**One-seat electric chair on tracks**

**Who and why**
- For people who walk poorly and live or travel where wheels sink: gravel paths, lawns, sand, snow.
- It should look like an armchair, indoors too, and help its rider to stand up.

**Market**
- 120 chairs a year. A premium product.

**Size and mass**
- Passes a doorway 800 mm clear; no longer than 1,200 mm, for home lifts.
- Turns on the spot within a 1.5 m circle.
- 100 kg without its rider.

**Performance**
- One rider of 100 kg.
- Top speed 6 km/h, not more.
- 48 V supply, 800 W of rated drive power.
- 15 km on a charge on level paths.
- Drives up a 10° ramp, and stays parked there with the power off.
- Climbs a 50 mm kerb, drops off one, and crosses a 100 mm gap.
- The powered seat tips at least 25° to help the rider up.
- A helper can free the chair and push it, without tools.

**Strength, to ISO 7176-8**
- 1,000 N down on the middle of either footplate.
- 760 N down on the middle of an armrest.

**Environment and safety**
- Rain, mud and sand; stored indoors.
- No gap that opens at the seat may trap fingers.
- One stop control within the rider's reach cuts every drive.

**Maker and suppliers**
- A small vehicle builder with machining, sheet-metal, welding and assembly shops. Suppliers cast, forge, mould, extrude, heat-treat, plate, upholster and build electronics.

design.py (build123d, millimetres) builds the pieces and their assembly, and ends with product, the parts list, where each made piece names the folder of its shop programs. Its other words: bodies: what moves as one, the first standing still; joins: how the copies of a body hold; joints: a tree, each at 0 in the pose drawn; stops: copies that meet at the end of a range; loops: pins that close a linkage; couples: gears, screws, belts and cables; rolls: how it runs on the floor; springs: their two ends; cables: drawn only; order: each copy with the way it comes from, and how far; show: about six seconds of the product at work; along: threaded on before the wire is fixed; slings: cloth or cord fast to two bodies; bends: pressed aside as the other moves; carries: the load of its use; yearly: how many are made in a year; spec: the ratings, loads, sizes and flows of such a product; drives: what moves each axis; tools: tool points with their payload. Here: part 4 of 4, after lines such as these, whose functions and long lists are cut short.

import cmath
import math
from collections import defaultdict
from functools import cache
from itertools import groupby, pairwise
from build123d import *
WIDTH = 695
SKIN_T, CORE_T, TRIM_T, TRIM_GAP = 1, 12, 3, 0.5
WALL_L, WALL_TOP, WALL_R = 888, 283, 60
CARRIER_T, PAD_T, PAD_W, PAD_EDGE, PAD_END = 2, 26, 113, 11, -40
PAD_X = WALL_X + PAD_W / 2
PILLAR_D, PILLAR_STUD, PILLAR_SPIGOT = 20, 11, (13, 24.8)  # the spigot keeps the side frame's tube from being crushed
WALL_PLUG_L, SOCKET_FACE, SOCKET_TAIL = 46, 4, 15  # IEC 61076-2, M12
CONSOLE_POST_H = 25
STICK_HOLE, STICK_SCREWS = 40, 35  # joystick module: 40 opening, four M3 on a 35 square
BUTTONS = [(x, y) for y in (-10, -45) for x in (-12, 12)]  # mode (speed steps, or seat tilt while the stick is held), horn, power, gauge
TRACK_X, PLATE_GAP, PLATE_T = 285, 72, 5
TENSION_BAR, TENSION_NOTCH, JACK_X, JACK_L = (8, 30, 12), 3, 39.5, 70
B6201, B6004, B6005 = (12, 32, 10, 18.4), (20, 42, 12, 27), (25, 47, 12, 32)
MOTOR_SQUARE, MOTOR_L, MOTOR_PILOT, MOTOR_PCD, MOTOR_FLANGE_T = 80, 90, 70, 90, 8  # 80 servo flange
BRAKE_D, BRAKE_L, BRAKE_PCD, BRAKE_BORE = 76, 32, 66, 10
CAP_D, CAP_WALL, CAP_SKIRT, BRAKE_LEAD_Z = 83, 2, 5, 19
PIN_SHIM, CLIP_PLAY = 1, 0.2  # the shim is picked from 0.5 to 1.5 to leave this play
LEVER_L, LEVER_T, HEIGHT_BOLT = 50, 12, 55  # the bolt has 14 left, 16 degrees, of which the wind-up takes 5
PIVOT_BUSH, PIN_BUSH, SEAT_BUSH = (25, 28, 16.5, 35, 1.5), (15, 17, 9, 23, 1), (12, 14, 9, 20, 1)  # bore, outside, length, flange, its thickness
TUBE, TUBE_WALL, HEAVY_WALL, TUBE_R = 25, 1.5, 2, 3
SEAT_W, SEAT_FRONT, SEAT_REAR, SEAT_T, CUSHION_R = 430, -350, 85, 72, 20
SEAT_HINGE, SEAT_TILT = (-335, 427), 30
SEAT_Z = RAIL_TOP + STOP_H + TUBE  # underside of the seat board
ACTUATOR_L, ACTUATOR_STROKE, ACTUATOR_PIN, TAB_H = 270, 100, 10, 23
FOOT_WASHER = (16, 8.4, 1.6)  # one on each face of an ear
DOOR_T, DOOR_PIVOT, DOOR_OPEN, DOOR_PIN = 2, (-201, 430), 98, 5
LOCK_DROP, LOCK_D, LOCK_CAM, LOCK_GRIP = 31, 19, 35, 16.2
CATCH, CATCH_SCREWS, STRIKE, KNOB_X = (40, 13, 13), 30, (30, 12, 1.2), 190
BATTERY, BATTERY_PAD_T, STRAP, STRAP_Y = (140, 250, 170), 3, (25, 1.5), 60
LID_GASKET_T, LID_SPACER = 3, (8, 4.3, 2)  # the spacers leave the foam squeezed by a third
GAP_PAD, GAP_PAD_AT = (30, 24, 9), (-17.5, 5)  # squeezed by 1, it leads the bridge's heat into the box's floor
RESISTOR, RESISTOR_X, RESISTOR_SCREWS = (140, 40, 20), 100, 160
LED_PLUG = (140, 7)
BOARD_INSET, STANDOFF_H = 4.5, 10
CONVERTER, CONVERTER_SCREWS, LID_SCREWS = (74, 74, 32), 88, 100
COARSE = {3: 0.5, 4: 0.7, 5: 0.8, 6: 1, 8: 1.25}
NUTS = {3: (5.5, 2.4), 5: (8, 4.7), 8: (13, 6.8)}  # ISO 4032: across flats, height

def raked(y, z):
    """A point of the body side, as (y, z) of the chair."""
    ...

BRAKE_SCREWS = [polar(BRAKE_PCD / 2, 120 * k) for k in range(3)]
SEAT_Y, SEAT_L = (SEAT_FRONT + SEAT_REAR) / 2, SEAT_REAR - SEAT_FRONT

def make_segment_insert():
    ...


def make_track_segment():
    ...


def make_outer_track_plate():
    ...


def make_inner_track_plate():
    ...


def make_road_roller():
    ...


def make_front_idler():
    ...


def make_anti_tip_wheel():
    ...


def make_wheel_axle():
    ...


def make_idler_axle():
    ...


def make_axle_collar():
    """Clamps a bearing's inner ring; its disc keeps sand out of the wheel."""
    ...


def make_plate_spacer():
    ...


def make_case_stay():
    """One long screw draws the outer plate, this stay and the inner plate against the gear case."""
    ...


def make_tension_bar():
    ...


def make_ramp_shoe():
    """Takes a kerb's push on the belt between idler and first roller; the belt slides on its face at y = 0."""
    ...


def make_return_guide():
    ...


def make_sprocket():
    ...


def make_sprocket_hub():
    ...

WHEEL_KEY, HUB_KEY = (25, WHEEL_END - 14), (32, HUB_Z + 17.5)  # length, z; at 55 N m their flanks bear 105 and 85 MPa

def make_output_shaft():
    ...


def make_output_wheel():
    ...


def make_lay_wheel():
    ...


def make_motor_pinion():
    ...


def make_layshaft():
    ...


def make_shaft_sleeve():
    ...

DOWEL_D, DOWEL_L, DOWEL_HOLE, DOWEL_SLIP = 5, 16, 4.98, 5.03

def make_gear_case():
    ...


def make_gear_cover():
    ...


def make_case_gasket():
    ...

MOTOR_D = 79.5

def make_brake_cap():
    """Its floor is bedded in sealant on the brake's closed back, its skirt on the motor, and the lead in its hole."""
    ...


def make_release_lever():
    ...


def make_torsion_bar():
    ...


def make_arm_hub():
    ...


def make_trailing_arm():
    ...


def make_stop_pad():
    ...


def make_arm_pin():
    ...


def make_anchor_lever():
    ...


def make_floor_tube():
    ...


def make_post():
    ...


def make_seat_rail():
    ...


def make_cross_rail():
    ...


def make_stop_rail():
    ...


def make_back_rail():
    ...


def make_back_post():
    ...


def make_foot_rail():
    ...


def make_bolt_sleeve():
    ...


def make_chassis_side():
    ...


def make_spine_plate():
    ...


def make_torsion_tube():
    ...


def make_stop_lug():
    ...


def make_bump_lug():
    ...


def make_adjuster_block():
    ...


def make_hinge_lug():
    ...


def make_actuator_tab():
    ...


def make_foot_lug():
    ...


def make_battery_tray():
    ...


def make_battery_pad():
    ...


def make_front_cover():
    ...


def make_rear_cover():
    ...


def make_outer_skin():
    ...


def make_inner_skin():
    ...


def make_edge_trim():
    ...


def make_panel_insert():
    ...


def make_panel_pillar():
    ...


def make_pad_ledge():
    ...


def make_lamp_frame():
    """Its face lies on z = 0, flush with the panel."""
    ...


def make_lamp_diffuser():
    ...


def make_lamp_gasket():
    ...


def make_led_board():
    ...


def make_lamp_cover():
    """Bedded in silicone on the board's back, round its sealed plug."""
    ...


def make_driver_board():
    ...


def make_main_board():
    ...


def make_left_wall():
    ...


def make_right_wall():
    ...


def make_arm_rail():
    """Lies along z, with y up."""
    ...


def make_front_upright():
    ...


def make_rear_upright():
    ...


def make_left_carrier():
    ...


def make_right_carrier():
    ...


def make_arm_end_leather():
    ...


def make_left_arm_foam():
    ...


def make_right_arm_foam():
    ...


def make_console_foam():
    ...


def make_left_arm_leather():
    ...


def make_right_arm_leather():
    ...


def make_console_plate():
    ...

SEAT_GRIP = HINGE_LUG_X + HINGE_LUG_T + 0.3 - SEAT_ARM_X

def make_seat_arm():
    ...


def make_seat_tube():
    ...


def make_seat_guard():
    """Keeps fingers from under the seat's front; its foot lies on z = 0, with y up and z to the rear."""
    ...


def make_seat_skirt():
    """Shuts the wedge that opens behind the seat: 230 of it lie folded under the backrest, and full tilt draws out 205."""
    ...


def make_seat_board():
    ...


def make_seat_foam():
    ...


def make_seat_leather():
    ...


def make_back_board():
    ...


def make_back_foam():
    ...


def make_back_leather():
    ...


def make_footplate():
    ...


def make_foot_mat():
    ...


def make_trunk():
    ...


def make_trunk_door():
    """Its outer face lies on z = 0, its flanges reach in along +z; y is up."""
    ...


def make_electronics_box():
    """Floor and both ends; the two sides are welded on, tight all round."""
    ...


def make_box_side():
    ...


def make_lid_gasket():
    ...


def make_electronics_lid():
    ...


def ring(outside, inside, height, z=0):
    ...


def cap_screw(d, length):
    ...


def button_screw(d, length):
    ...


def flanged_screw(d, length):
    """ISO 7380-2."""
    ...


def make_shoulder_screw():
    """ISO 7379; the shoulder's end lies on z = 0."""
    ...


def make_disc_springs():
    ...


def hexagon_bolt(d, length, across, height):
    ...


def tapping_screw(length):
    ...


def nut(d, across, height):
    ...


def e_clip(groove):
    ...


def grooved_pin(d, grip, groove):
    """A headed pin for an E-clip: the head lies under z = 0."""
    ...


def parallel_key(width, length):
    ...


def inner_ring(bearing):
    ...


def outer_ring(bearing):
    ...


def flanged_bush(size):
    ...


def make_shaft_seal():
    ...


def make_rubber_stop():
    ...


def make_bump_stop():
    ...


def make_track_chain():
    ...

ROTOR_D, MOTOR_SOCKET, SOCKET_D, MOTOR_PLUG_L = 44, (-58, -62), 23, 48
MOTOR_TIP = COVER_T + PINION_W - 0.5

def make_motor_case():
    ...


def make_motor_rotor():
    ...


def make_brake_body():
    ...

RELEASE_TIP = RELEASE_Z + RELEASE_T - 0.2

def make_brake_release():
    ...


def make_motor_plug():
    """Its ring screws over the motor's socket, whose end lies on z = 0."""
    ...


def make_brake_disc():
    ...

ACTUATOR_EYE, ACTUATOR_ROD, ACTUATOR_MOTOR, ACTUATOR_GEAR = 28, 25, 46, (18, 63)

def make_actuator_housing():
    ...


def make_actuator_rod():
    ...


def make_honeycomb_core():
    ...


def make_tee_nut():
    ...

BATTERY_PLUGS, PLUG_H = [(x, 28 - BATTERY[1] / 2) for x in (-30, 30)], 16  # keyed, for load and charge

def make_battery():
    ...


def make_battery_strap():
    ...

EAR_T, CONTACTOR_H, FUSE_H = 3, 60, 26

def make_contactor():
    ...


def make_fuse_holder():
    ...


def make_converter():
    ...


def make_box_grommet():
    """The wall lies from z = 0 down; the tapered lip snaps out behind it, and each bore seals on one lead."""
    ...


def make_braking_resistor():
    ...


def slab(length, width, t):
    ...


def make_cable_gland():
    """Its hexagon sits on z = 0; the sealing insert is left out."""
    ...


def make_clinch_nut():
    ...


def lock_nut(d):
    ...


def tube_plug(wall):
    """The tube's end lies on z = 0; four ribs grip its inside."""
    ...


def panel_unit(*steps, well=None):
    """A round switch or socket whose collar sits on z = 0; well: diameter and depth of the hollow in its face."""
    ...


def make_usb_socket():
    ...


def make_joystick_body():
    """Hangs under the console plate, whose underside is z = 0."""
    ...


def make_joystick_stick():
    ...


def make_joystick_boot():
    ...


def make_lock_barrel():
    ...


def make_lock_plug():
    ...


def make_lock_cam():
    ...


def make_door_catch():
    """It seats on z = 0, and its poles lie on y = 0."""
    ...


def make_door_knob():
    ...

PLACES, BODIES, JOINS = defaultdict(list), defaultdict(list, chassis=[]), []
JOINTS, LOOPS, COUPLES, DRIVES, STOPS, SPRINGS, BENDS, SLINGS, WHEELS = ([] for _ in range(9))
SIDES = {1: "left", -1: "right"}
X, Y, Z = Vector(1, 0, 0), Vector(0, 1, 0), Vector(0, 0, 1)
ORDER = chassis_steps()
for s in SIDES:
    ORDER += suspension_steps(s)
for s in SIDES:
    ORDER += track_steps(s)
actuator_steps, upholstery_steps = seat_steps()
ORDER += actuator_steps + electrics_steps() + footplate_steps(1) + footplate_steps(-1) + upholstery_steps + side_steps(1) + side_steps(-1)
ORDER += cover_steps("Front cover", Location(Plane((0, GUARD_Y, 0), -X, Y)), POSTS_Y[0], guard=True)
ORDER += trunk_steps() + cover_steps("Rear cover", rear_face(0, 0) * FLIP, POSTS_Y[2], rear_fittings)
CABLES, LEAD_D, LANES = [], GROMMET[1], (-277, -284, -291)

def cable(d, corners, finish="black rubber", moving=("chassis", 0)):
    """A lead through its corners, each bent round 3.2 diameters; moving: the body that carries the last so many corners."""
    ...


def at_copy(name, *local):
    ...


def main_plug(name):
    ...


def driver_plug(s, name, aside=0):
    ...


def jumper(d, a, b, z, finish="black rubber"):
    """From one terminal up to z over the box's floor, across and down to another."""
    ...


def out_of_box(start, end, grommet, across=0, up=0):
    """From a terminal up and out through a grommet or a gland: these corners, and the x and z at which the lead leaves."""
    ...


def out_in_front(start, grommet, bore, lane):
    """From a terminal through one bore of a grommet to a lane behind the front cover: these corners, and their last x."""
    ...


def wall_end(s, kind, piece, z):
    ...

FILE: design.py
def power_leads():
    fuse = lambda x, y: at_copy("Fuse holder-1", x, y, FUSE_H)
    stud = lambda x, y=0: at_copy("Contactor-1", x, y, CONTACTOR_H)
    for bore, terminal, level, finish in ((-1, fuse(11, 8), 352, "red rubber"), (1, fuse(17, 8), 345, "black rubber")):
        corners, x = out_in_front(terminal, 1, bore, 2)
        plug = at_copy("Battery-1", BATTERY_PLUGS[0][0] - 9 * bore, BATTERY_PLUGS[0][1], BATTERY[2] + PLUG_H)
        cable(LEAD_D, [*corners, (x, LANES[2], level), (plug.X, LANES[2], level), (plug.X, plug.Y, level), plug], finish)
    jumper(5, fuse(-12, -8), stud(-9), 82, "red rubber")
    jumper(4, fuse(0, -8), main_plug("battery"), 74)
    for s in SIDES:
        jumper(4, stud(9, 2 * s), driver_plug(s, "supply", 3.6), 80, "red rubber")
        jumper(4, fuse(-10 + 3 * s, 9), driver_plug(s, "supply", -3.6), 68)
        jumper(4, main_plug(f"{SIDES[s]} driver"), driver_plug(s, "control"), 45)
        (corners, x, z), end = out_of_box(driver_plug(s, "resistor"), 1, 2 + s, 0, -3.5), at_copy(f"Braking resistor-{1 + (s < 0)}", 0, -RESISTOR[1] / 2, RESISTOR[2] / 2)
        cable(4, [*corners, (x, 70, z), (x, 125, end.Z), (end.X, 300, end.Z), end])
    jumper(4, main_plug("coil"), at_copy("Contactor-1", 0, 14, CONTACTOR_H - 8), 70)
    (corners, x), face = out_in_front(main_plug("converter"), 3, 1, 0), at_copy("Converter-1", 0, -CONVERTER[1] / 2, 16)
    cable(LEAD_D, [*corners, (x, LANES[0], face.Z), (face.X, face.Y - 30, face.Z), face])


def drive_leads(s):
    frame, k = f"{SIDES[s]} track frame", 1 + (s < 0)
    plug = at_copy(f"Motor plug-{k}", 0, 0, MOTOR_PLUG_L)
    for d, start, across, up in ((8, driver_plug(s, "phases") + Z * 14, 0, -2.5), (4, driver_plug(s, "hall"), 2, 3.2), (4, main_plug(f"{SIDES[s]} brake"), -2, 3.2)):
        (corners, x, z), end = out_of_box(start, 1, 1 + s, across, up), plug + X * across + Z * up
        slack = [(x, 60, z), ((x + end.X) / 2, 110, z - 30)] if s < 0 else [(x, 112 + 2 * up, z), (0, 135 + 2 * up, z - 35)]
        cable(d, [*corners, *slack, (end.X, plug.Y - 40, end.Z), end], moving=(frame, 2))
    start, end = at_copy(f"Brake body-{k}", -BRAKE_D / 2, 0, BRAKE_LEAD_Z), at_copy(f"Motor case-{k}", -MOTOR_D / 2, 0, MOTOR_SOCKET[1] - 20)
    cable(3, [start, start - Y * 18, (end.X, start.Y - 18, end.Z), end], moving=(frame, 4))


def arm_leads():
    """From the main board to the plugs at both walls, and from their sockets up inside the arms."""
    for s, kind, name, grommet, bore, lane, turn in ((-1, "Signal", "console", 0, -1, 0, 140), (-1, "Power", "power switch", 0, 1, 1, 125), (1, "Signal", "left arm", 2, -1, 1, 140), (1, "Power", "stop", 2, 1, 0, 125)):
        (corners, x), plug = out_in_front(main_plug(name), grommet, bore, lane), wall_end(s, kind, "plug", WALL_PLUG_L)
        rise = [(x, LANES[lane], plug.Z)] if s > 0 else []
        cable(LEAD_D, [*corners, *rise, (s * turn, LANES[lane], plug.Z), (s * turn, plug.Y, plug.Z), plug])

    def up_from(s, kind, aside=0):
        tail = wall_end(s, kind, "socket", -SOCKET_TAIL) + Y * aside
        return [tail, tail + X * s * 20, tail + X * s * 20 + Z * 80]

    stick = lambda *local: at_copy("Joystick body-1", *local)
    for s in SIDES:
        plug = at_copy(f"LED board-{1 + (s < 0)}", *LED_PLUG, 0)
        cable(4, [*up_from(s, "Signal", 3), (s * TRACK_X, plug.Y, plug.Z), plug])
    for d, start, end in ((4, up_from(1, "Signal", -3), at_copy("USB socket-1", 0, 0, -32)), (5, up_from(1, "Power"), at_copy("Stop button-1", 0, 0, -45))):
        cable(d, [*start, end + X * 25, end])
    cable(LEAD_D, [*up_from(-1, "Signal", -2.5), stick(0, 0, -90), stick(0, 0, -40)])
    under = lambda button, x, y, down=0: at_copy(button, y, -x, -26 - down)
    for aside, finish in ((-1.5, "red rubber"), (1.5, "black rubber")):
        for k, (x, _) in enumerate(BUTTONS[:2], 1):
            cable(2, [stick(x + aside, -6, -40), stick(x + aside, -6, -56), under(f"Push button-{k}", aside, 0, 33), under(f"Push button-{k}", aside, 0)], finish)
        cable(2, [under("Power button-1", 4, aside), under("Power button-1", 4, aside, 17), under("Battery gauge-1", 0, aside, 17), under("Battery gauge-1", 0, aside)], finish)
    cable(5, [*up_from(-1, "Power"), (-TRACK_X, -200, 520), under("Power button-1", -2, 0, 50), under("Power button-1", -2, 0)])


def body_leads():
    corners, x = out_in_front(main_plug("actuator"), 3, -1, 2)
    motor = lambda more: at_copy("Actuator housing-1", -ACTUATOR_MOTOR, 0, ACTUATOR_GEAR[1] + 92 + more)
    cable(LEAD_D, [*corners, (x, LANES[2], 300), (-20, -240, 325), motor(35), motor(0)], moving=("actuator", 2))
    for name, grommet, y, level, end in (("rear lamp", 1, 60, 358, at_copy("LED board-3", *LED_PLUG, 0)), ("charger", 3, 125, 325, at_copy("Charge socket-1", -4, 0, -14))):
        corners, x, z = out_of_box(main_plug(name), 1, grommet, -3, 1.5)
        cable(4, [*corners, (x, y, z), (x, y, level), (end.X, 378, level), (end.X, 378, end.Z), end])
    (corners, x, z), tail = out_of_box(main_plug("seat sensor"), 1, 3, 3, 1.5), at_copy("Seat sensor-1", 0, 0, -45)
    cable(4, [*corners, (x, tail.Y, z), (x, tail.Y, 340), (0, tail.Y, 340), tail])
    plug, socket = at_copy("Battery-1", *BATTERY_PLUGS[1], BATTERY[2] + PLUG_H), at_copy("Charge socket-1", 3, 0, -14)
    cable(5, [plug, (plug.X, plug.Y, 345), (plug.X, 390, 345), (socket.X, 390, socket.Z), socket])


power_leads()
drive_leads(1)
drive_leads(-1)
arm_leads()
body_leads()


def placed(piece, shape):
    return [place * shape for place in PLACES[piece]]


BLACK, SILVER, TRACK_GREY, LEATHER = "#17171a paint", "#e2e3e4 anodised aluminium", "#3b3c41 paint", "#2a2a30 leather"
CHAIN = "conveyor roller chain, pitch 25.4, nickel-plated, lube-free bushes, flush pins, with top plates and a connecting link, 72 links, 1829 mm long"
MOTOR = "brushless DC motor 48 V 400 W, 3000 rpm, 1.27 N m, 80 flange, Hall sensors and thermistor, M23 socket, rear shaft and steel end face for a brake"
BRAKE = "spring-applied brake 2 N m, 24 V 15 W, bore 10, 76 x 32, closed back, with a sealed cam release that has a detent and a microswitch"
ACTUATOR = "electric linear actuator 24 V, 3000 N, 10 mm/s, stroke 100, self-locking, with end switches"
JOYSTICK = "two-axis Hall joystick module 5 V, two opposed outputs an axis, spring-centred, with boot"
LOCK = "trunk cam lock, 19 barrel, cam 35"


def made(folder, material, finish, **more):
    return {"folder": folder, "material": material, "finish": finish, **more}


def unit(name, material, finish, grams, **more):
    return {"bought": name, "material": material, "finish": finish, "grams": grams, **more}


def thread(male, d, start, end, at=(0, 0), pitch=None):
    return {"male": male, "d": d, "pitch": pitch or COARSE[d], "from": [*at, start], "to": [*at, end]}


SOCKET_THREAD = {"male": True, "d": SOCKET_D, "pitch": 1, "from": [MOTOR_SOCKET[0], 0, MOTOR_SOCKET[1]], "to": [MOTOR_SOCKET[0] + 8, 0, MOTOR_SOCKET[1]]}
WALL_SOCKET = [(16, -SOCKET_TAIL, 0), (20, 0, SOCKET_FACE)], [thread(True, 16, 0, -SOCKET_TAIL, pitch=1.5), thread(False, 12, SOCKET_FACE, -5, pitch=1)]
WALL_PLUG = [(12, -8.5, 0), (20, 0, 6), (19, 6, WALL_PLUG_L)], [thread(True, 12, 0, -8.5, pitch=1)]

if __name__ == "__main__":
    assembly = Compound(children=[
        *placed("Floor tube", make_floor_tube()),  # Floor tube
        *placed("Spine plate", make_spine_plate()),  # Spine plate
        *placed("Actuator tab", make_actuator_tab()),  # Actuator tab
        *placed("Adjuster block", make_adjuster_block()),  # Adjuster block
        *placed("Post", make_post()),  # Post
        *placed("Chassis side", make_chassis_side()),  # Chassis side
        *placed("Torsion tube", make_torsion_tube()),  # Torsion tube
        *placed("Seat rail", make_seat_rail()),  # Seat rail
        *placed("Back post", make_back_post()),  # Back post
        *placed("Hinge lug", make_hinge_lug()),  # Hinge lug
        *placed("Stop lug", make_stop_lug()),  # Stop lug
        *placed("Bump lug", make_bump_lug()),  # Bump lug
        *placed("Foot lug", make_foot_lug()),  # Foot lug
        *placed("Cross rail", make_cross_rail()),  # Cross rail
        *placed("Stop rail", make_stop_rail()),  # Stop rail
        *placed("Back rail", make_back_rail()),  # Back rail
        *placed("Foot rail", make_foot_rail()),  # Foot rail
        *placed("Bolt sleeve", make_bolt_sleeve()),  # Bolt sleeve
        *placed("Battery tray", make_battery_tray()),  # Battery tray
        *placed("Seat arm", make_seat_arm()),  # Seat arm
        *placed("Seat tube", make_seat_tube()),  # Seat tube
        *placed("Trailing arm", make_trailing_arm()),  # Trailing arm
        *placed("Arm hub", make_arm_hub()),  # Arm hub
        *placed("Arm pin", make_arm_pin()),  # Arm pin
        *placed("Stop pad", make_stop_pad()),  # Stop pad
        *placed("Anchor lever", make_anchor_lever()),  # Anchor lever
        *placed("Torsion bar", make_torsion_bar()),  # Torsion bar
        *placed("Output shaft", make_output_shaft()),  # Output shaft
        *placed("Layshaft", make_layshaft()),  # Layshaft
        *placed("Output wheel", make_output_wheel()),  # Output wheel
        *placed("Lay wheel", make_lay_wheel()),  # Lay wheel
        *placed("Motor pinion", make_motor_pinion()),  # Motor pinion
        *placed("Sprocket", make_sprocket()),  # Sprocket
        *placed("Sprocket hub", make_sprocket_hub()),  # Sprocket hub
        *placed("Shaft sleeve", make_shaft_sleeve()),  # Shaft sleeve
        *placed("Wheel axle", make_wheel_axle()),  # Wheel axle
        *placed("Idler axle", make_idler_axle()),  # Idler axle
        *placed("Gear case", make_gear_case()),  # Gear case
        *placed("Gear cover", make_gear_cover()),  # Gear cover
        *placed("Brake cap", make_brake_cap()),  # Brake cap
        *placed("Release lever", make_release_lever()),  # Release lever
        *placed("Axle collar", make_axle_collar()),  # Axle collar
        *placed("Panel insert", make_panel_insert()),  # Panel insert
        *placed("Panel pillar", make_panel_pillar()),  # Panel pillar
        *placed("Tension bar", make_tension_bar()),  # Tension bar
        *placed("Inner track plate", make_inner_track_plate()),  # Inner track plate
        *placed("Outer track plate", make_outer_track_plate()),  # Outer track plate
        *placed("Plate spacer", make_plate_spacer()),  # Plate spacer
        *placed("Case stay", make_case_stay()),  # Case stay
        *placed("Road roller", make_road_roller()),  # Road roller
        *placed("Front idler", make_front_idler()),  # Front idler
        *placed("Anti-tip wheel", make_anti_tip_wheel()),  # Anti-tip wheel
        *placed("Return guide", make_return_guide()),  # Return guide
        *placed("Ramp shoe", make_ramp_shoe()),  # Ramp shoe
        *placed("Track segment", make_track_segment()),  # Track segment
        *placed("Segment insert", make_segment_insert()),  # Segment insert
        *placed("Case gasket", make_case_gasket()),  # Case gasket
        *placed("Foot mat", make_foot_mat()),  # Foot mat
        *placed("Battery pad", make_battery_pad()),  # Battery pad
        *placed("Outer skin", make_outer_skin()),  # Outer skin
        *placed("Inner skin", make_inner_skin()),  # Inner skin
        *placed("Lamp frame", make_lamp_frame()),  # Lamp frame
        *placed("Lamp cover", make_lamp_cover()),  # Lamp cover
        *placed("Edge trim", make_edge_trim()),  # Edge trim
        *placed("Arm rail", make_arm_rail()),  # Arm rail
        *placed("Front upright", make_front_upright()),  # Front upright
        *placed("Rear upright", make_rear_upright()),  # Rear upright
        *placed("Pad ledge", make_pad_ledge()),  # Pad ledge
        *placed("Left wall", make_left_wall()),  # Left wall
        *placed("Right wall", make_right_wall()),  # Right wall
        *placed("Left carrier", make_left_carrier()),  # Left carrier
        *placed("Right carrier", make_right_carrier()),  # Right carrier
        *placed("Console plate", make_console_plate()),  # Console plate
        *placed("Footplate", make_footplate()),  # Footplate
        *placed("Front cover", make_front_cover()),  # Front cover
        *placed("Seat guard", make_seat_guard()),  # Seat guard
        *placed("Rear cover", make_rear_cover()),  # Rear cover
        *placed("Trunk", make_trunk()),  # Trunk
        *placed("Trunk door", make_trunk_door()),  # Trunk door
        *placed("Electronics box", make_electronics_box()),  # Electronics box
        *placed("Box side", make_box_side()),  # Box side
        *placed("Electronics lid", make_electronics_lid()),  # Electronics lid
        *placed("Seat board", make_seat_board()),  # Seat board
        *placed("Back board", make_back_board()),  # Back board
        *placed("Seat foam", make_seat_foam()),  # Seat foam
        *placed("Back foam", make_back_foam()),  # Back foam
        *placed("Left arm foam", make_left_arm_foam()),  # Left arm foam
        *placed("Right arm foam", make_right_arm_foam()),  # Right arm foam
        *placed("Console foam", make_console_foam()),  # Console foam
        *placed("Lamp gasket", make_lamp_gasket()),  # Lamp gasket
        *placed("Lid gasket", make_lid_gasket()),  # Lid gasket
        *placed("Seat leather", make_seat_leather()),  # Seat leather
        *placed("Back leather", make_back_leather()),  # Back leather
        *placed("Left arm leather", make_left_arm_leather()),  # Left arm leather
        *placed("Right arm leather", make_right_arm_leather()),  # Right arm leather
        *placed("Arm end leather", make_arm_end_leather()),  # Arm end leather
        *placed("Seat skirt", make_seat_skirt()),  # Seat skirt
        *placed("LED board", make_led_board()),  # LED board
        *placed("Driver board", make_driver_board()),  # Driver board
        *placed("Main board", make_main_board()),  # Main board
        *placed("Side diffuser", make_lamp_diffuser()),  # Side diffuser
        *placed("Rear diffuser", make_lamp_diffuser()),  # Rear diffuser
        *placed("Track chain", make_track_chain()),  # Track chain
        *placed("Motor case", make_motor_case()),  # Motor case
        *placed("Motor rotor", make_motor_rotor()),  # Motor rotor
        *placed("Motor plug", make_motor_plug()),  # Motor plug
        *placed("Brake body", make_brake_body()),  # Brake body
        *placed("Brake disc", make_brake_disc()),  # Brake disc
        *placed("Brake release", make_brake_release()),  # Brake release
        *placed("Actuator housing", make_actuator_housing()),  # Actuator housing
        *placed("Actuator rod", make_actuator_rod()),  # Actuator rod
        *placed("Honeycomb core", make_honeycomb_core()),  # Honeycomb core
        *placed("Battery", make_battery()),  # Battery
        *placed("Battery strap", make_battery_strap()),  # Battery strap
        *placed("Contactor", make_contactor()),  # Contactor
        *placed("Fuse holder", make_fuse_holder()),  # Fuse holder
        *placed("Converter", make_converter()),  # Converter
        *placed("Gap pad", slab(*GAP_PAD)),  # Gap pad
        *placed("Braking resistor", make_braking_resistor()),  # Braking resistor
        *placed("Joystick body", make_joystick_body()),  # Joystick body
        *placed("Joystick stick", make_joystick_stick()),  # Joystick stick
        *placed("Joystick boot", make_joystick_boot()),  # Joystick boot
        *placed("Push button", panel_unit((16, -26, 0), (18, 0, 2), well=(12, 0.4))),  # Push button
        *placed("Power button", panel_unit((16, -26, 0), (18, 0, 2), well=(12, 0.4))),  # Power button
        *placed("Battery gauge", panel_unit((16, -26, 0), (18, 0, 2), well=(12, 0.4))),  # Battery gauge
        *placed("USB socket", make_usb_socket()),  # USB socket
        *placed("Charge socket", panel_unit((20, -14, 0), (24, 0, 2), (20, 2, 10), well=(16, 9))),  # Charge socket
        *placed("Signal socket", panel_unit(*WALL_SOCKET[0], well=(12, 9))),  # Signal socket
        *placed("Signal plug", panel_unit(*WALL_PLUG[0])),  # Signal plug
        *placed("Power socket", panel_unit(*WALL_SOCKET[0], well=(12, 9))),  # Power socket
        *placed("Power plug", panel_unit(*WALL_PLUG[0])),  # Power plug
        *placed("Stop button", panel_unit((22, -45, 0), (29.5, 0, 11), (18, 11, 22), (30, 22, 36))),  # Stop button
        *placed("Seat sensor", panel_unit((12, -45, 0))),  # Seat sensor
        *placed("Lock barrel", make_lock_barrel()),  # Lock barrel
        *placed("Lock plug", make_lock_plug()),  # Lock plug
        *placed("Lock cam", make_lock_cam()),  # Lock cam
        *placed("Door catch", make_door_catch()),  # Door catch
        *placed("Door strike", slab(*STRIKE)),  # Door strike
        *placed("Door knob", make_door_knob()),  # Door knob
        *placed("Stud M5x10", panel_unit((DOOR_PIN, 0, 10))),  # Stud M5x10
        *placed("Stud M3x10", panel_unit((3, 0, 10))),  # Stud M3x10
        *placed("Bolt M8x55", hexagon_bolt(8, HEIGHT_BOLT, 13, 5.3)),  # Bolt M8x55
        *placed("Bolt M4x10", hexagon_bolt(4, 10, 7, 2.8)),  # Bolt M4x10
        *placed("Jack screw", cap_screw(6, JACK_L)),  # Jack screw
        *placed("Shoulder screw", make_shoulder_screw()),  # Shoulder screw
        *placed("Disc springs", make_disc_springs()),  # Disc springs
        *placed("Flanged screw M8x16", flanged_screw(8, 16)),  # Flanged screw M8x16
        *placed("Sensor nut", nut(12, 17, 4)),  # Sensor nut
        *placed("Nut M16x1", nut(16, 18, 3)),  # Nut M16x1
        *placed("Nut M16x1.5", nut(16, 19, 2.8)),  # Nut M16x1.5
        *placed("Nut M19x1", nut(19, 22, 3)),  # Nut M19x1
        *placed("Nut M20x1", nut(20, 23, 3)),  # Nut M20x1
        *placed("Nut M20x1.5", nut(20, 24, 3)),  # Nut M20x1.5
        *placed("Nut M22x1.5", nut(22, 26, 4)),  # Nut M22x1.5
        *placed("Bearing 6201 inner ring", inner_ring(B6201)),  # Bearing 6201 inner ring
        *placed("Bearing 6201 outer ring", outer_ring(B6201)),  # Bearing 6201 outer ring
        *placed("Bearing 6004 inner ring", inner_ring(B6004)),  # Bearing 6004 inner ring
        *placed("Bearing 6004 outer ring", outer_ring(B6004)),  # Bearing 6004 outer ring
        *placed("Bearing 6005 inner ring", inner_ring(B6005)),  # Bearing 6005 inner ring
        *placed("Bearing 6005 outer ring", outer_ring(B6005)),  # Bearing 6005 outer ring
        *placed("Shaft seal", make_shaft_seal()),  # Shaft seal
        *placed("Outer pivot bush", flanged_bush(PIVOT_BUSH)),  # Outer pivot bush
        *placed("Inner pivot bush", ring(PIVOT_BUSH[1], PIVOT_BUSH[0], 20)),  # Inner pivot bush
        *placed("Pin bush", flanged_bush(PIN_BUSH)),  # Pin bush
        *placed("Seat bush", flanged_bush(SEAT_BUSH)),  # Seat bush
        *placed("Rubber stop", make_rubber_stop()),  # Rubber stop
        *placed("Bump stop", make_bump_stop()),  # Bump stop
        *placed("Box grommet", make_box_grommet()),  # Box grommet
        *placed("Tube plug", tube_plug(TUBE_WALL)),  # Tube plug
        *placed("Rail plug", tube_plug(HEAVY_WALL)),  # Rail plug
        *placed("Cable gland", make_cable_gland()),  # Cable gland
        *placed("Clinch nut M4", make_clinch_nut()),  # Clinch nut M4
        *placed("Lock nut M5", lock_nut(5)),  # Lock nut M5
        *placed("Lock nut M3", lock_nut(3)),  # Lock nut M3
        *placed("Tee nut", make_tee_nut()),  # Tee nut
        *placed("Pillar M4x25", nut(4, 7, CONSOLE_POST_H)),  # Pillar M4x25
        *placed("Pin 10x32", grooved_pin(ACTUATOR_PIN, ACTUATOR_EYE + 0.3, 8)),  # Pin 10x32
        *placed("Pin 12x20", grooved_pin(SEAT_BUSH[0] - 0.05, SEAT_GRIP, 9)),  # Pin 12x20
        *placed("Key 6x32", parallel_key(6, HUB_KEY[0])),  # Key 6x32
        *placed("Key 6x25", parallel_key(6, WHEEL_KEY[0])),  # Key 6x25
        *placed("Key 5x12", parallel_key(5, 12)),  # Key 5x12
        *placed("Key 5x10", parallel_key(5, 10)),  # Key 5x10
        *placed("Key 3x10", parallel_key(3, 10)),  # Key 3x10
        *placed("Shim ring", ring(18, 12.1, 1)),  # Shim ring
        *placed("Pin shim", ring(21, 15, PIN_SHIM)),  # Pin shim
        *placed("Washer 5x20", ring(20, 5.3, 1.5)),  # Washer 5x20
        *placed("Washer 4x12", ring(12, 4.3, 1)),  # Washer 4x12
        *placed("Washer 8x24", ring(24, 8.4, 2)),  # Washer 8x24
        *placed("Lid spacer", ring(*LID_SPACER)),  # Lid spacer
        *placed("Washer M8", ring(*FOOT_WASHER)),  # Washer M8
        *placed("Nylon washer M5", ring(10, 5.3, 1)),  # Nylon washer M5
        *placed("Dowel 5x16", panel_unit((DOWEL_D, 0, DOWEL_L))),  # Dowel 5x16
        *placed("Standoff M3x10", ring(4.2, 3, STANDOFF_H)),  # Standoff M3x10
        *placed("Stud M5x12", panel_unit((5, 0, 12))),  # Stud M5x12
        *placed("Nut M8", nut(8, *NUTS[8])),  # Nut M8
        *placed("E-clip 8", e_clip(8)),  # E-clip 8
        *placed("E-clip 9", e_clip(9)),  # E-clip 9
        *placed("E-clip 12", e_clip(12)),  # E-clip 12
        *placed("Cap screw M3x8", cap_screw(3, 8)),  # Cap screw M3x8
        *placed("Cap screw M4x40", cap_screw(4, 40)),  # Cap screw M4x40
        *placed("Cap screw M5x16", cap_screw(5, 16)),  # Cap screw M5x16
        *placed("Cap screw M5x25", cap_screw(5, 25)),  # Cap screw M5x25
        *placed("Cap screw M5x90", cap_screw(5, 90)),  # Cap screw M5x90
        *placed("Cap screw M6x12", cap_screw(6, 12)),  # Cap screw M6x12
        *placed("Cap screw M6x14", cap_screw(6, 14)),  # Cap screw M6x14
        *placed("Cap screw M8x45", cap_screw(8, 45)),  # Cap screw M8x45
        *placed("Button screw M3x8", button_screw(3, 8)),  # Button screw M3x8
        *placed("Button screw M4x5", button_screw(4, 5)),  # Button screw M4x5
        *placed("Button screw M4x6", button_screw(4, 6)),  # Button screw M4x6
        *placed("Button screw M4x8", button_screw(4, 8)),  # Button screw M4x8
        *placed("Button screw M4x10", button_screw(4, 10)),  # Button screw M4x10
        *placed("Button screw M5x10", button_screw(5, 10)),  # Button screw M5x10
        *placed("Button screw M5x12", button_screw(5, 12)),  # Button screw M5x12
        *placed("Button screw M5x16", button_screw(5, 16)),  # Button screw M5x16
        *placed("Button screw M8x16", button_screw(8, 16)),  # Button screw M8x16
        *placed("Tapping screw 4.2x9.5", tapping_screw(9.5)),  # Tapping screw 4.2x9.5
        *placed("Tapping screw 4.2x19", tapping_screw(19)),  # Tapping screw 4.2x19
    ])

product = {
    "name": "Tracked armchair mobility vehicle",
    "yearly": 120,
    "pieces": {
        "Floor tube": made("floor_tube", "mild steel S235", BLACK),
        "Spine plate": made("spine_plate", "mild steel S235", BLACK),
        "Actuator tab": made("actuator_tab", "mild steel S235", BLACK),
        "Adjuster block": made("adjuster_block", "mild steel S235", BLACK),
        "Post": made("post", "mild steel S235", BLACK),
        "Chassis side": made("chassis_side", "mild steel S235", BLACK),
        "Torsion tube": made("torsion_tube", "mild steel S235", BLACK),
        "Seat rail": made("seat_rail", "mild steel S235", BLACK),
        "Back post": made("back_post", "mild steel S235", BLACK),
        "Hinge lug": made("hinge_lug", "mild steel S235", BLACK),
        "Stop lug": made("stop_lug", "mild steel S235", BLACK),
        "Bump lug": made("bump_lug", "mild steel S235", BLACK),
        "Foot lug": made("foot_lug", "mild steel S235", BLACK),
        "Cross rail": made("cross_rail", "mild steel S235", BLACK),
        "Stop rail": made("stop_rail", "mild steel S235", BLACK),
        "Back rail": made("back_rail", "mild steel S235", BLACK),
        "Foot rail": made("foot_rail", "mild steel S235", BLACK),
        "Bolt sleeve": made("bolt_sleeve", "mild steel S235", BLACK),
        "Battery tray": made("battery_tray", "mild steel S235", BLACK),
        "Seat arm": made("seat_arm", "mild steel S235", BLACK),
        "Seat tube": made("seat_tube", "mild steel S235", BLACK),
        "Trailing arm": made("trailing_arm", "structural steel S355", "zinc steel"),
        "Arm hub": made("arm_hub", "structural steel S355", "zinc steel"),
        "Arm pin": made("arm_pin", "structural steel S355", "zinc steel"),
        "Stop pad": made("stop_pad", "structural steel S355", "zinc steel"),
        "Anchor lever": made("anchor_lever", "structural steel S355", "zinc steel"),
        "Torsion bar": made("torsion_bar", "alloy steel 42CrMo4", "blackened steel"),
        "Output shaft": made("output_shaft", "alloy steel 42CrMo4", "blackened steel"),
        "Layshaft": made("layshaft", "case-hardening steel 16MnCr5", "steel"),
        "Output wheel": made("output_wheel", "case-hardening steel 16MnCr5", "steel"),
        "Lay wheel": made("lay_wheel", "case-hardening steel 16MnCr5", "steel"),
        "Motor pinion": made("motor_pinion", "case-hardening steel 16MnCr5", "steel"),
        "Sprocket": made("sprocket", "steel C45", "zinc steel"),
        "Sprocket hub": made("sprocket_hub", "steel C45", "zinc steel"),
        "Shaft sleeve": made("shaft_sleeve", "free-cutting steel 11SMnPb30", "steel"),
        "Wheel axle": made("wheel_axle", "free-cutting steel 11SMnPb30", "zinc steel"),
        "Idler axle": made("idler_axle", "free-cutting steel 11SMnPb30", "zinc steel"),
        "Gear case": made("gear_case", "aluminium 6061-T6", "aluminium"),
        "Gear cover": made("gear_cover", "aluminium 6061-T6", "aluminium"),
        "Brake cap": made("brake_cap", "aluminium 6061-T6", "aluminium"),
        "Release lever": made("release_lever", "aluminium 6061-T6", "#c0281e paint"),
        "Axle collar": made("axle_collar", "aluminium 6061-T6", "aluminium"),
        "Panel insert": made("panel_insert", "aluminium 6061-T6", "aluminium", threads=[thread(False, 8, 0, CORE_T)]),
        "Panel pillar": made("panel_pillar", "aluminium 6061-T6", "aluminium", threads=[thread(True, 8, 2.5, PILLAR_STUD)]),
        "Tension bar": made("tension_bar", "aluminium 6061-T6", TRACK_GREY),
        "Inner track plate": made("inner_track_plate", "aluminium 6061-T6", TRACK_GREY),
        "Outer track plate": made("outer_track_plate", "aluminium 6061-T6", TRACK_GREY),
        "Plate spacer": made("plate_spacer", "aluminium 6061-T6", TRACK_GREY),
        "Case stay": made("case_stay", "aluminium 6061-T6", TRACK_GREY),
        "Road roller": made("road_roller", "PA6", "#34353a plastic"),
        "Front idler": made("front_idler", "PA6", "#34353a plastic"),
        "Anti-tip wheel": made("anti_tip_wheel", "PA6", "#34353a plastic"),
        "Return guide": made("return_guide", "HDPE", "black plastic"),
        "Ramp shoe": made("ramp_shoe", "HDPE", "black plastic"),
        "Track segment": made("track_segment", "rubber NR", "#2c2c2e rubber"),
        "Segment insert": made("segment_insert", "steel DC01", "zinc steel"),
        "Case gasket": made("case_gasket", "rubber NBR", "black rubber"),
        "Foot mat": made("foot_mat", "rubber EPDM", "black rubber"),
        "Battery pad": made("battery_pad", "rubber EPDM", "black rubber"),
        "Outer skin": made("outer_skin", "aluminium 5052-H32", SILVER),
        "Inner skin": made("inner_skin", "aluminium 5052-H32", SILVER),
        "Lamp frame": made("lamp_frame", "aluminium 6061-T6", SILVER),
        "Lamp cover": made("lamp_cover", "ABS", "black plastic"),
        "Edge trim": made("edge_trim", "aluminium 6063-T6", "polished aluminium"),
        "Arm rail": made("arm_rail", "aluminium 6063-T6", "aluminium"),
        "Front upright": made("front_upright", "aluminium 6063-T6", "aluminium"),
        "Rear upright": made("rear_upright", "aluminium 6063-T6", "aluminium"),
        "Pad ledge": made("pad_ledge", "aluminium 6063-T6", "aluminium"),
        "Left wall": made("left_wall", "aluminium 5052-H32", BLACK),
        "Right wall": made("right_wall", "aluminium 5052-H32", BLACK),
        "Left carrier": made("left_carrier", "aluminium 5052-H32", BLACK),
        "Right carrier": made("right_carrier", "aluminium 5052-H32", BLACK),
        "Console plate": made("console_plate", "aluminium 5052-H32", BLACK),
        "Footplate": made("footplate", "aluminium 5052-H32", BLACK),
        "Front cover": made("front_cover", "aluminium 5052-H32", BLACK),
        "Seat guard": made("seat_guard", "aluminium 5052-H32", BLACK),
        "Rear cover": made("rear_cover", "aluminium 5052-H32", BLACK),
        "Trunk": made("trunk", "aluminium 5052-H32", BLACK),
        "Trunk door": made("trunk_door", "aluminium 5052-H32", BLACK),
        "Electronics box": made("electronics_box", "aluminium 5052-H32", "aluminium"),
        "Box side": made("box_side", "aluminium 5052-H32", "aluminium"),
        "Electronics lid": made("electronics_lid", "aluminium 5052-H32", "aluminium"),
        "Seat board": made("seat_board", "plywood", "black paint"),
        "Back board": made("back_board", "plywood", "black paint"),
        "Seat foam": made("seat_foam", "foam", "dark grey foam"),
        "Back foam": made("back_foam", "foam", "dark grey foam"),
        "Left arm foam": made("left_arm_foam", "foam", "dark grey foam"),
        "Right arm foam": made("right_arm_foam", "foam", "dark grey foam"),
        "Console foam": made("console_foam", "foam", "dark grey foam"),
        "Lamp gasket": made("lamp_gasket", "foam", "dark grey foam"),
        "Lid gasket": made("lid_gasket", "foam", "dark grey foam"),
        "Seat leather": made("seat_leather", "leather", LEATHER),
        "Back leather": made("back_leather", "leather", LEATHER),
        "Left arm leather": made("left_arm_leather", "leather", LEATHER),
        "Right arm leather": made("right_arm_leather", "leather", LEATHER),
        "Arm end leather": made("arm_end_leather", "leather", LEATHER),
        "Seat skirt": made("seat_skirt", "fabric", "black fabric"),
        "LED board": made("led_board", "FR4", "green plastic"),
        "Driver board": made("driver_board", "FR4", "green plastic"),
        "Main board": made("main_board", "FR4", "green plastic"),
        "Side diffuser": made("lamp_diffuser", "acrylic", "#ffffff plastic"),
        "Rear diffuser": made("lamp_diffuser", "acrylic", "#c0281e plastic"),
        "Track chain": unit(CHAIN, "steel", "grey steel", 1660),
        "Motor case": unit(MOTOR, "aluminium and steel", "black paint", 1500, threads=[thread(False, 4, -MOTOR_L, 9 - MOTOR_L, at) for at in BRAKE_SCREWS] + [SOCKET_THREAD]),
        "Motor rotor": unit(MOTOR, "steel", "steel", 700, threads=[thread(False, 5, MOTOR_TIP, MOTOR_TIP - 12)]),
        "Motor plug": unit("hybrid motor plug M23, 4 power contacts 30 A and 11 signal contacts, keyed, IP67", "zinc and pa66", "nickel", 70, threads=[thread(False, SOCKET_D, 0, -8, pitch=1)]),
        "Brake body": unit(BRAKE, "mild steel S235", "zinc steel", 570),
        "Brake disc": unit(BRAKE, "steel hub, aluminium disc with linings", "black linings", 55),
        "Brake release": unit(BRAKE, "stainless steel", "stainless steel", 25, threads=[thread(False, 4, RELEASE_TIP, RELEASE_TIP - 10)]),
        "Actuator housing": unit(ACTUATOR, "aluminium and zinc", "aluminium", 1340),
        "Actuator rod": unit(ACTUATOR, "stainless steel", "chrome", 470),
        "Honeycomb core": unit("aluminium honeycomb 12 mm thick, 6.4 mm hexagons, cut to size", "aluminium", "aluminium", 470),
        "Battery": unit("LiFePO4 battery pack 48 V 15 Ah, 15 cells, with protection board, thermistor and fused load and charge ports", "cells in an ABS case", "#24456e plastic", 8000),
        "Battery strap": unit("webbing strap 25 mm with cam buckle", "fabric", "black fabric", 45, flexible=True),
        "Contactor": unit("DC contactor 48 V 100 A, coil 24 V", "pbt", "black plastic", 180),
        "Fuse holder": unit("fuse block 58 V with a 50 A main fuse, a 10 A control fuse and a minus bus", "pa6", "black plastic", 60),
        "Converter": unit("DC-DC converter 48 V to 24 V, 10 A, potted, with enable input", "aluminium", "aluminium", 290),
        "Gap pad": unit("thermal gap pad 30 x 24 x 9, 5 W/mK, insulating, self-adhesive", "silicone", "light grey rubber", 19),
        "Braking resistor": unit("braking resistor 15 ohm 150 W, potted in an aluminium case, IP65", "aluminium", "aluminium", 200),
        "Joystick body": unit(JOYSTICK, "pa6", "black plastic", 60, threads=[thread(False, 3, 0, -7, (x * STICK_SCREWS / 2, y * STICK_SCREWS / 2)) for x in (-1, 1) for y in (-1, 1)]),
        "Joystick stick": unit(JOYSTICK, "steel with a plastic knob", "black plastic", 30),
        "Joystick boot": unit(JOYSTICK, "rubber", "black rubber", 6),
        "Push button": unit("sealed console push button 16 mm, momentary, 24 V 3 A", "stainless steel 304", "blackened steel", 16, threads=[thread(True, 16, 0, -15, pitch=1)]),
        "Power button": unit("sealed console power switch 16 mm, latching, 58 V 3 A", "stainless steel 304", "blackened steel", 16, threads=[thread(True, 16, 0, -15, pitch=1)]),
        "Battery gauge": unit("LED battery gauge 16 mm, 48 V", "stainless steel 304", "blackened steel", 16, threads=[thread(True, 16, 0, -15, pitch=1)]),
        "USB socket": unit("USB charging socket 22 mm, 24 V in, 5 V 2 A", "pa6", "black plastic", 22, threads=[thread(True, 22, 0, -20, pitch=1.5)]),
        "Charge socket": unit("circular connector GX20, 3 poles, 10 A, female panel socket", "zinc", "nickel", 20, threads=[thread(True, 20, 0, -10, pitch=1)]),
        "Signal socket": unit("sealed panel socket M12 A, 12 pins, 30 V, 1.5 A", "brass, nickel plated", "nickel", 21, threads=WALL_SOCKET[1]),
        "Signal plug": unit("sealed cable plug M12 A, 12 pins, straight, 30 V, 1.5 A", "brass and pa66", "black plastic", 25, threads=WALL_PLUG[1]),
        "Power socket": unit("sealed panel socket M12 T, 4 pins, 63 V, 12 A", "brass, nickel plated", "nickel", 21, threads=WALL_SOCKET[1]),
        "Power plug": unit("sealed cable plug M12 T, 4 pins, straight, 63 V, 12 A", "brass and pa66", "black plastic", 25, threads=WALL_PLUG[1]),
        "Stop button": unit("emergency stop switch for a 22 mm hole, compact, twist release, two break contacts, 24 V 6 A", "pa6", "red plastic", 51, threads=[thread(True, 22, 0, -13, pitch=1.5)]),
        "Seat sensor": unit("inductive proximity switch M12, 24 V, 4 mm range", "nickel brass", "nickel", 25, threads=[thread(True, 12, 0, -45, pitch=1)]),
        "Lock barrel": unit(LOCK, "zinc die-cast", "chrome", 18, threads=[thread(True, LOCK_D, 0, -16, pitch=1)]),
        "Lock plug": unit(LOCK, "zinc die-cast", "chrome", 14, threads=[thread(False, 4, -LOCK_GRIP - 2, 6 - LOCK_GRIP)]),
        "Lock cam": unit(LOCK, "mild steel", "zinc steel", 8),
        "Door catch": unit("magnetic catch 40 x 13, 3 kg", "abs and ferrite magnet", "black plastic", 10.7),
        "Door strike": unit("strike plate 30 x 12 for a magnetic catch, self-adhesive", "mild steel", "zinc steel", 3.2),
        "Door knob": unit("ball knob DIN 319 C20, M5, black", "phenolic plastic", "black plastic", 5.5, threads=[thread(False, 5, 0, 10)]),
        "Stud M5x10": {"bought": "STUD M5x10"},
        "Stud M3x10": {"bought": "STUD M3x10"},
        "Bolt M8x55": {"bought": "ISO4017 M8x55"},
        "Bolt M4x10": {"bought": "ISO4017 M4x10 with locking patch"},
        "Jack screw": unit("socket screw M6 x 70, threaded to the head, with a long locking patch", "stainless steel A2-70", "stainless steel", 16, threads=[thread(True, 6, 0, -JACK_L)]),
        "Shoulder screw": unit("shoulder screw 8 x 10, M6, ISO 7379, 12.9, with locking patch", "alloy steel 12.9", "blackened steel", 11.1, threads=[thread(True, 6, -2.6, -11)]),
        "Disc springs": unit("stack of four disc springs DIN 2093 B, 16 x 8.2 x 0.6, 410 N, stainless", "stainless spring steel", "stainless steel", 2.8, flexible=True),
        "Flanged screw M8x16": unit("flanged button screw M8 x 16 with locking patch, 10.9", "steel 10.9", "blackened steel", 10, threads=[thread(True, 8, 0, -16)]),
        "Sensor nut": unit("panel nut M12 x 1", "brass", "nickel", 4, threads=[thread(False, 12, 0, 4, pitch=1)]),
        "Nut M16x1": unit("panel nut M16 x 1", "brass", "nickel", 2.4, threads=[thread(False, 16, 0, 3, pitch=1)]),
        "Nut M16x1.5": unit("panel nut M16 x 1.5", "brass", "nickel", 2.8, threads=[thread(False, 16, 0, 2.8, pitch=1.5)]),
        "Nut M19x1": unit("panel nut M19 x 1", "brass", "nickel", 3.2, threads=[thread(False, 19, 0, 3, pitch=1)]),
        "Nut M20x1": unit("panel nut M20 x 1", "brass", "nickel", 3.5, threads=[thread(False, 20, 0, 3, pitch=1)]),
        "Nut M20x1.5": unit("panel nut M20 x 1.5", "brass", "nickel", 3.6, threads=[thread(False, 20, 0, 3, pitch=1.5)]),
        "Nut M22x1.5": unit("panel nut M22 x 1.5", "brass", "nickel", 5, threads=[thread(False, 22, 0, 4, pitch=1.5)]),
        "Bearing 6201 inner ring": {"bought": "BEARING 6201"},
        "Bearing 6201 outer ring": {"bought": "BEARING 6201"},
        "Bearing 6004 inner ring": {"bought": "BEARING 6004"},
        "Bearing 6004 outer ring": {"bought": "BEARING 6004"},
        "Bearing 6005 inner ring": {"bought": "BEARING 6005"},
        "Bearing 6005 outer ring": {"bought": "BEARING 6005"},
        "Shaft seal": unit("rotary shaft seal 25 x 40 x 7, type A, nbr", "rubber", "black rubber", 12),
        "Outer pivot bush": unit("flanged composite bush 25 x 28 x 16.5, flange 35", "mild steel strip with sintered bronze and PTFE lining", "tin-plated steel", 20),
        "Inner pivot bush": unit("wrapped composite bush 25 x 28 x 20", "mild steel strip with sintered bronze and PTFE lining", "tin-plated steel", 19),
        "Pin bush": unit("flanged composite bush 15 x 17 x 9, flange 23", "mild steel strip with sintered bronze and PTFE lining", "tin-plated steel", 5),
        "Seat bush": unit("flanged plain bush 12 x 14 x 9, flange 20, plastic", "filled pa6 with solid lubricant", "dark grey plastic", 0.8),
        "Rubber stop": unit("rubber bump stop 13 x 12 with M4 stud", "rubber", "black rubber", 3, threads=[thread(True, 4, 0, -6)]),
        "Bump stop": unit("polyurethane buffer 16 x 25, 90 Shore A, with M6 stud", "polyurethane rubber", "black rubber", 9, threads=[thread(True, 6, 0, -8)]),
        "Box grommet": unit("push-in sealing grommet, 20 mm hole, two bores for 6 mm leads, 2 mm panel, IP67", "rubber", "black rubber", 3, flexible=True),
        "Tube plug": unit("tube end plug or cap, plug for tube 25 x 25 x 1-2.5", "polyethylene", "black plastic", 3.7),
        "Rail plug": unit("tube end plug or cap, plug for tube 25 x 25 x 1-2.5", "polyethylene", "black plastic", 3.7),
        "Cable gland": unit("cable gland M20 x 1.5, brass, with a multi-hole insert", "brass", "nickel", 47, threads=[thread(True, 20, 0, -7, pitch=1.5)]),
        "Clinch nut M4": {"bought": "CLINCH M4"},
        "Lock nut M5": {"bought": "ISO7040 M5"},

        "Lock nut M3": {"bought": "ISO10511 M3"},
        "Tee nut": unit("tee nut M6 x 9, four prongs, steel", "mild steel", "zinc steel", 3.8, threads=[thread(False, 6, -7.7, 1.3)]),
        "Pillar M4x25": unit("hexagon standoff M4 x 25, tapped through", "brass", "nickel", 6, threads=[thread(False, 4, 0, CONSOLE_POST_H)]),
        "Pin 10x32": unit("clevis pin 10 x 32 with groove for an E-clip", "free-cutting steel", "zinc steel", 24),
        "Pin 12x20": unit("clevis pin 12 x 20 with groove for an E-clip", "free-cutting steel", "zinc steel", 23),
        "Key 6x32": unit("parallel key DIN6885 A 6 x 6 x 32, steel C45", "steel C45", "bright steel", 8.7),
        "Key 6x25": unit("parallel key DIN6885 A 6 x 6 x 25, steel C45", "steel C45", "bright steel", 6.7),
        "Key 5x12": unit("parallel key DIN6885 A 5 x 5 x 12, steel C45", "steel C45", "bright steel", 2.1),
        "Key 5x10": unit("parallel key DIN6885 A 5 x 5 x 10, steel C45", "steel C45", "bright steel", 1.7),
        "Key 3x10": unit("parallel key DIN6885 A 3 x 3 x 10, steel C45", "steel C45", "bright steel", 0.7),
        "Shim ring": unit("shim ring DIN988 12 x 18 x 1", "steel", "steel", 1.1),
        "Pin shim": unit("shim ring DIN988 15 x 21 x 1", "steel", "steel", 1.3),
        "Washer 5x20": unit("penny washer M5 x 20", "steel", "zinc steel", 3.4),
        "Washer 4x12": unit("large washer ISO7093 M4 x 12", "steel", "zinc steel", 0.8),
        "Washer 8x24": unit("large washer ISO7093 M8 x 24", "steel", "zinc steel", 6.2),
        "Lid spacer": unit("aluminium round spacer M4 x 2, plain, outside 8", "aluminium", "aluminium", 0.2),
        "Washer M8": {"bought": "ISO7089 M8"},
        "Nylon washer M5": {"bought": "NYLON M5"},
        "Dowel 5x16": {"bought": "ISO2338 5x16"},
        "Standoff M3x10": {"bought": "STANDOFF M3x10"},
        "Stud M5x12": {"bought": "STUD M5x12"},
        "Nut M8": {"bought": "ISO4032 M8"},
        "E-clip 8": {"bought": "DIN6799 8"},
        "E-clip 9": {"bought": "DIN6799 9"},
        "E-clip 12": {"bought": "DIN6799 12"},
        "Cap screw M3x8": {"bought": "ISO4762 M3x8 with locking patch"},
        "Cap screw M4x40": {"bought": "ISO4762 M4x40 with locking patch"},
        "Cap screw M5x16": {"bought": "ISO4762 M5x16 with locking patch"},
        "Cap screw M5x25": {"bought": "ISO4762 M5x25 with locking patch"},
        "Cap screw M5x90": {"bought": "ISO4762 M5x90 with locking patch", "finish": "blackened steel"},
        "Cap screw M6x12": {"bought": "ISO4762 M6x12 with locking patch"},
        "Cap screw M6x14": {"bought": "ISO4762 M6x14 with locking patch"},
        "Cap screw M8x45": {"bought": "ISO4762 M8x45 with locking patch"},
        "Button screw M3x8": {"bought": "ISO7380 M3x8 with locking patch", "finish": "blackened steel"},
        "Button screw M4x5": {"bought": "ISO7380 M4x5 with locking patch"},
        "Button screw M4x6": {"bought": "ISO7380 M4x6 with locking patch"},
        "Button screw M4x8": {"bought": "ISO7380 M4x8 with locking patch"},
        "Button screw M4x10": {"bought": "ISO7380 M4x10 with locking patch", "finish": "blackened steel"},
        "Button screw M5x10": {"bought": "ISO7380 M5x10 with locking patch"},
        "Button screw M5x12": {"bought": "ISO7380 M5x12 with locking patch"},
        "Button screw M5x16": {"bought": "ISO7380 M5x16 with locking patch"},
        "Button screw M8x16": {"bought": "ISO7380 M8x16 with locking patch", "finish": "blackened steel"},
        "Tapping screw 4.2x9.5": {"bought": "TAPPING 4.2x9.5", "finish": "blackened steel"},
        "Tapping screw 4.2x19": {"bought": "TAPPING 4.2x19", "finish": "blackened steel"},
    },
    "bodies": BODIES,
    "joins": JOINS,
    "joints": JOINTS,
    "loops": LOOPS,
    "couples": COUPLES,
    "stops": STOPS,
    "drives": DRIVES,
    "bends": [*BENDS, ["Joystick boot-1", "Joystick stick-1"]],
    "slings": SLINGS,
    "rolls": {"along": [0, -1, 0], "wheels": WHEELS, "driven_by": WHEELS[0][0]},
    # Each bar gives 10.8 N m a degree. Its bolt winds it by 5 degrees, so that the chair stands as drawn under its rider; it bears 620 MPa in shear at full bump.
    "springs": SPRINGS,
    "tools": [{"on": "Seat leather-1", "at": [0, SEAT_Y, SEAT_Z + SEAT_T], "payload_kg": 100}],
    "carries": [{"on": ["Seat leather-1"], "newtons": 1000}],
    # 48 V rail: battery, 60 A peak -> 50 A fuse -> contactor -> both driver boards, 10 A each and 28 A peak; minus returns by the fuse block's bus.
    # A relay on the main board precharges that rail before the contactor shuts; with both open, the drivers are dead.
    # 24 V rail: battery -> 10 A fuse -> main board -> converter, 10 A, woken by the power switch -> main board. 5 V rail: the main board's own, 0.5 A.
    # Each motor: its driver board, by a three-core 2.5 mm2 lead and a six-core lead for the Hall sensors and the thermistor; both end in the motor's plug.
    # Each driver limits the current both ways, and above 56 V leads what the battery won't take into its braking resistor, 210 W.
    # Each brake (0.62 A) and its release switch: the main board, by four cores through the motor's plug. A lifted lever bars the drive.
    # Each lamp (0.2 A), the actuator (3.5 A), the contactor's coil and the USB socket: an output of the main board. Each thin lead has a fuse of its own.
    # Joystick (two opposed outputs an axis), keys, seat sensor and the charge socket's inhibit pin: inputs of the main board; an open core reads as a fault.
    # The stop button, under the rider's left hand, lies in the 24 V feed of the contactor's coil, both brakes and the actuator's relays: it cuts all three drives.
    # A watchdog cuts drivers, contactor and brakes as soon as the controller stalls. No two plugs of different use are alike.
    # The leads are crimped into the boards' plugs on the bench, after they have gone through the box's glands and grommets; motors and body sides unplug outside.
    "cables": CABLES,
    "order": ORDER,
    "show": [
        {"light": True, "move": {"joystick.tilt": 12}, "seconds": 0.5},
        {"move": {"left track": 360, "right track": 360}, "seconds": 2, "steady": True},
        {"move": {"left suspension": 9, "joystick.tilt": 0}, "seconds": 0.5},
        {"move": {"left suspension": 0, "right suspension": 9}, "seconds": 0.5},
        {"move": {"right suspension": 0}, "seconds": 0.5},
        {"move": {"seat tilt": SEAT_TILT}, "seconds": 2},
    ],
    "spec": {
        "size": [WIDTH, 1000, 880], "grams": 100000, "volts": 48, "watts": 800,
        "loads": [{"on": "Foot mat-1", "newtons": 1000}, {"on": "Left arm leather-1", "newtons": 760, "at": [PAD_X, *raked(0, WALL_TOP + CARRIER_T + PAD_T)]}],  # ISO 7176-8, rider of 100 kg
    },
}
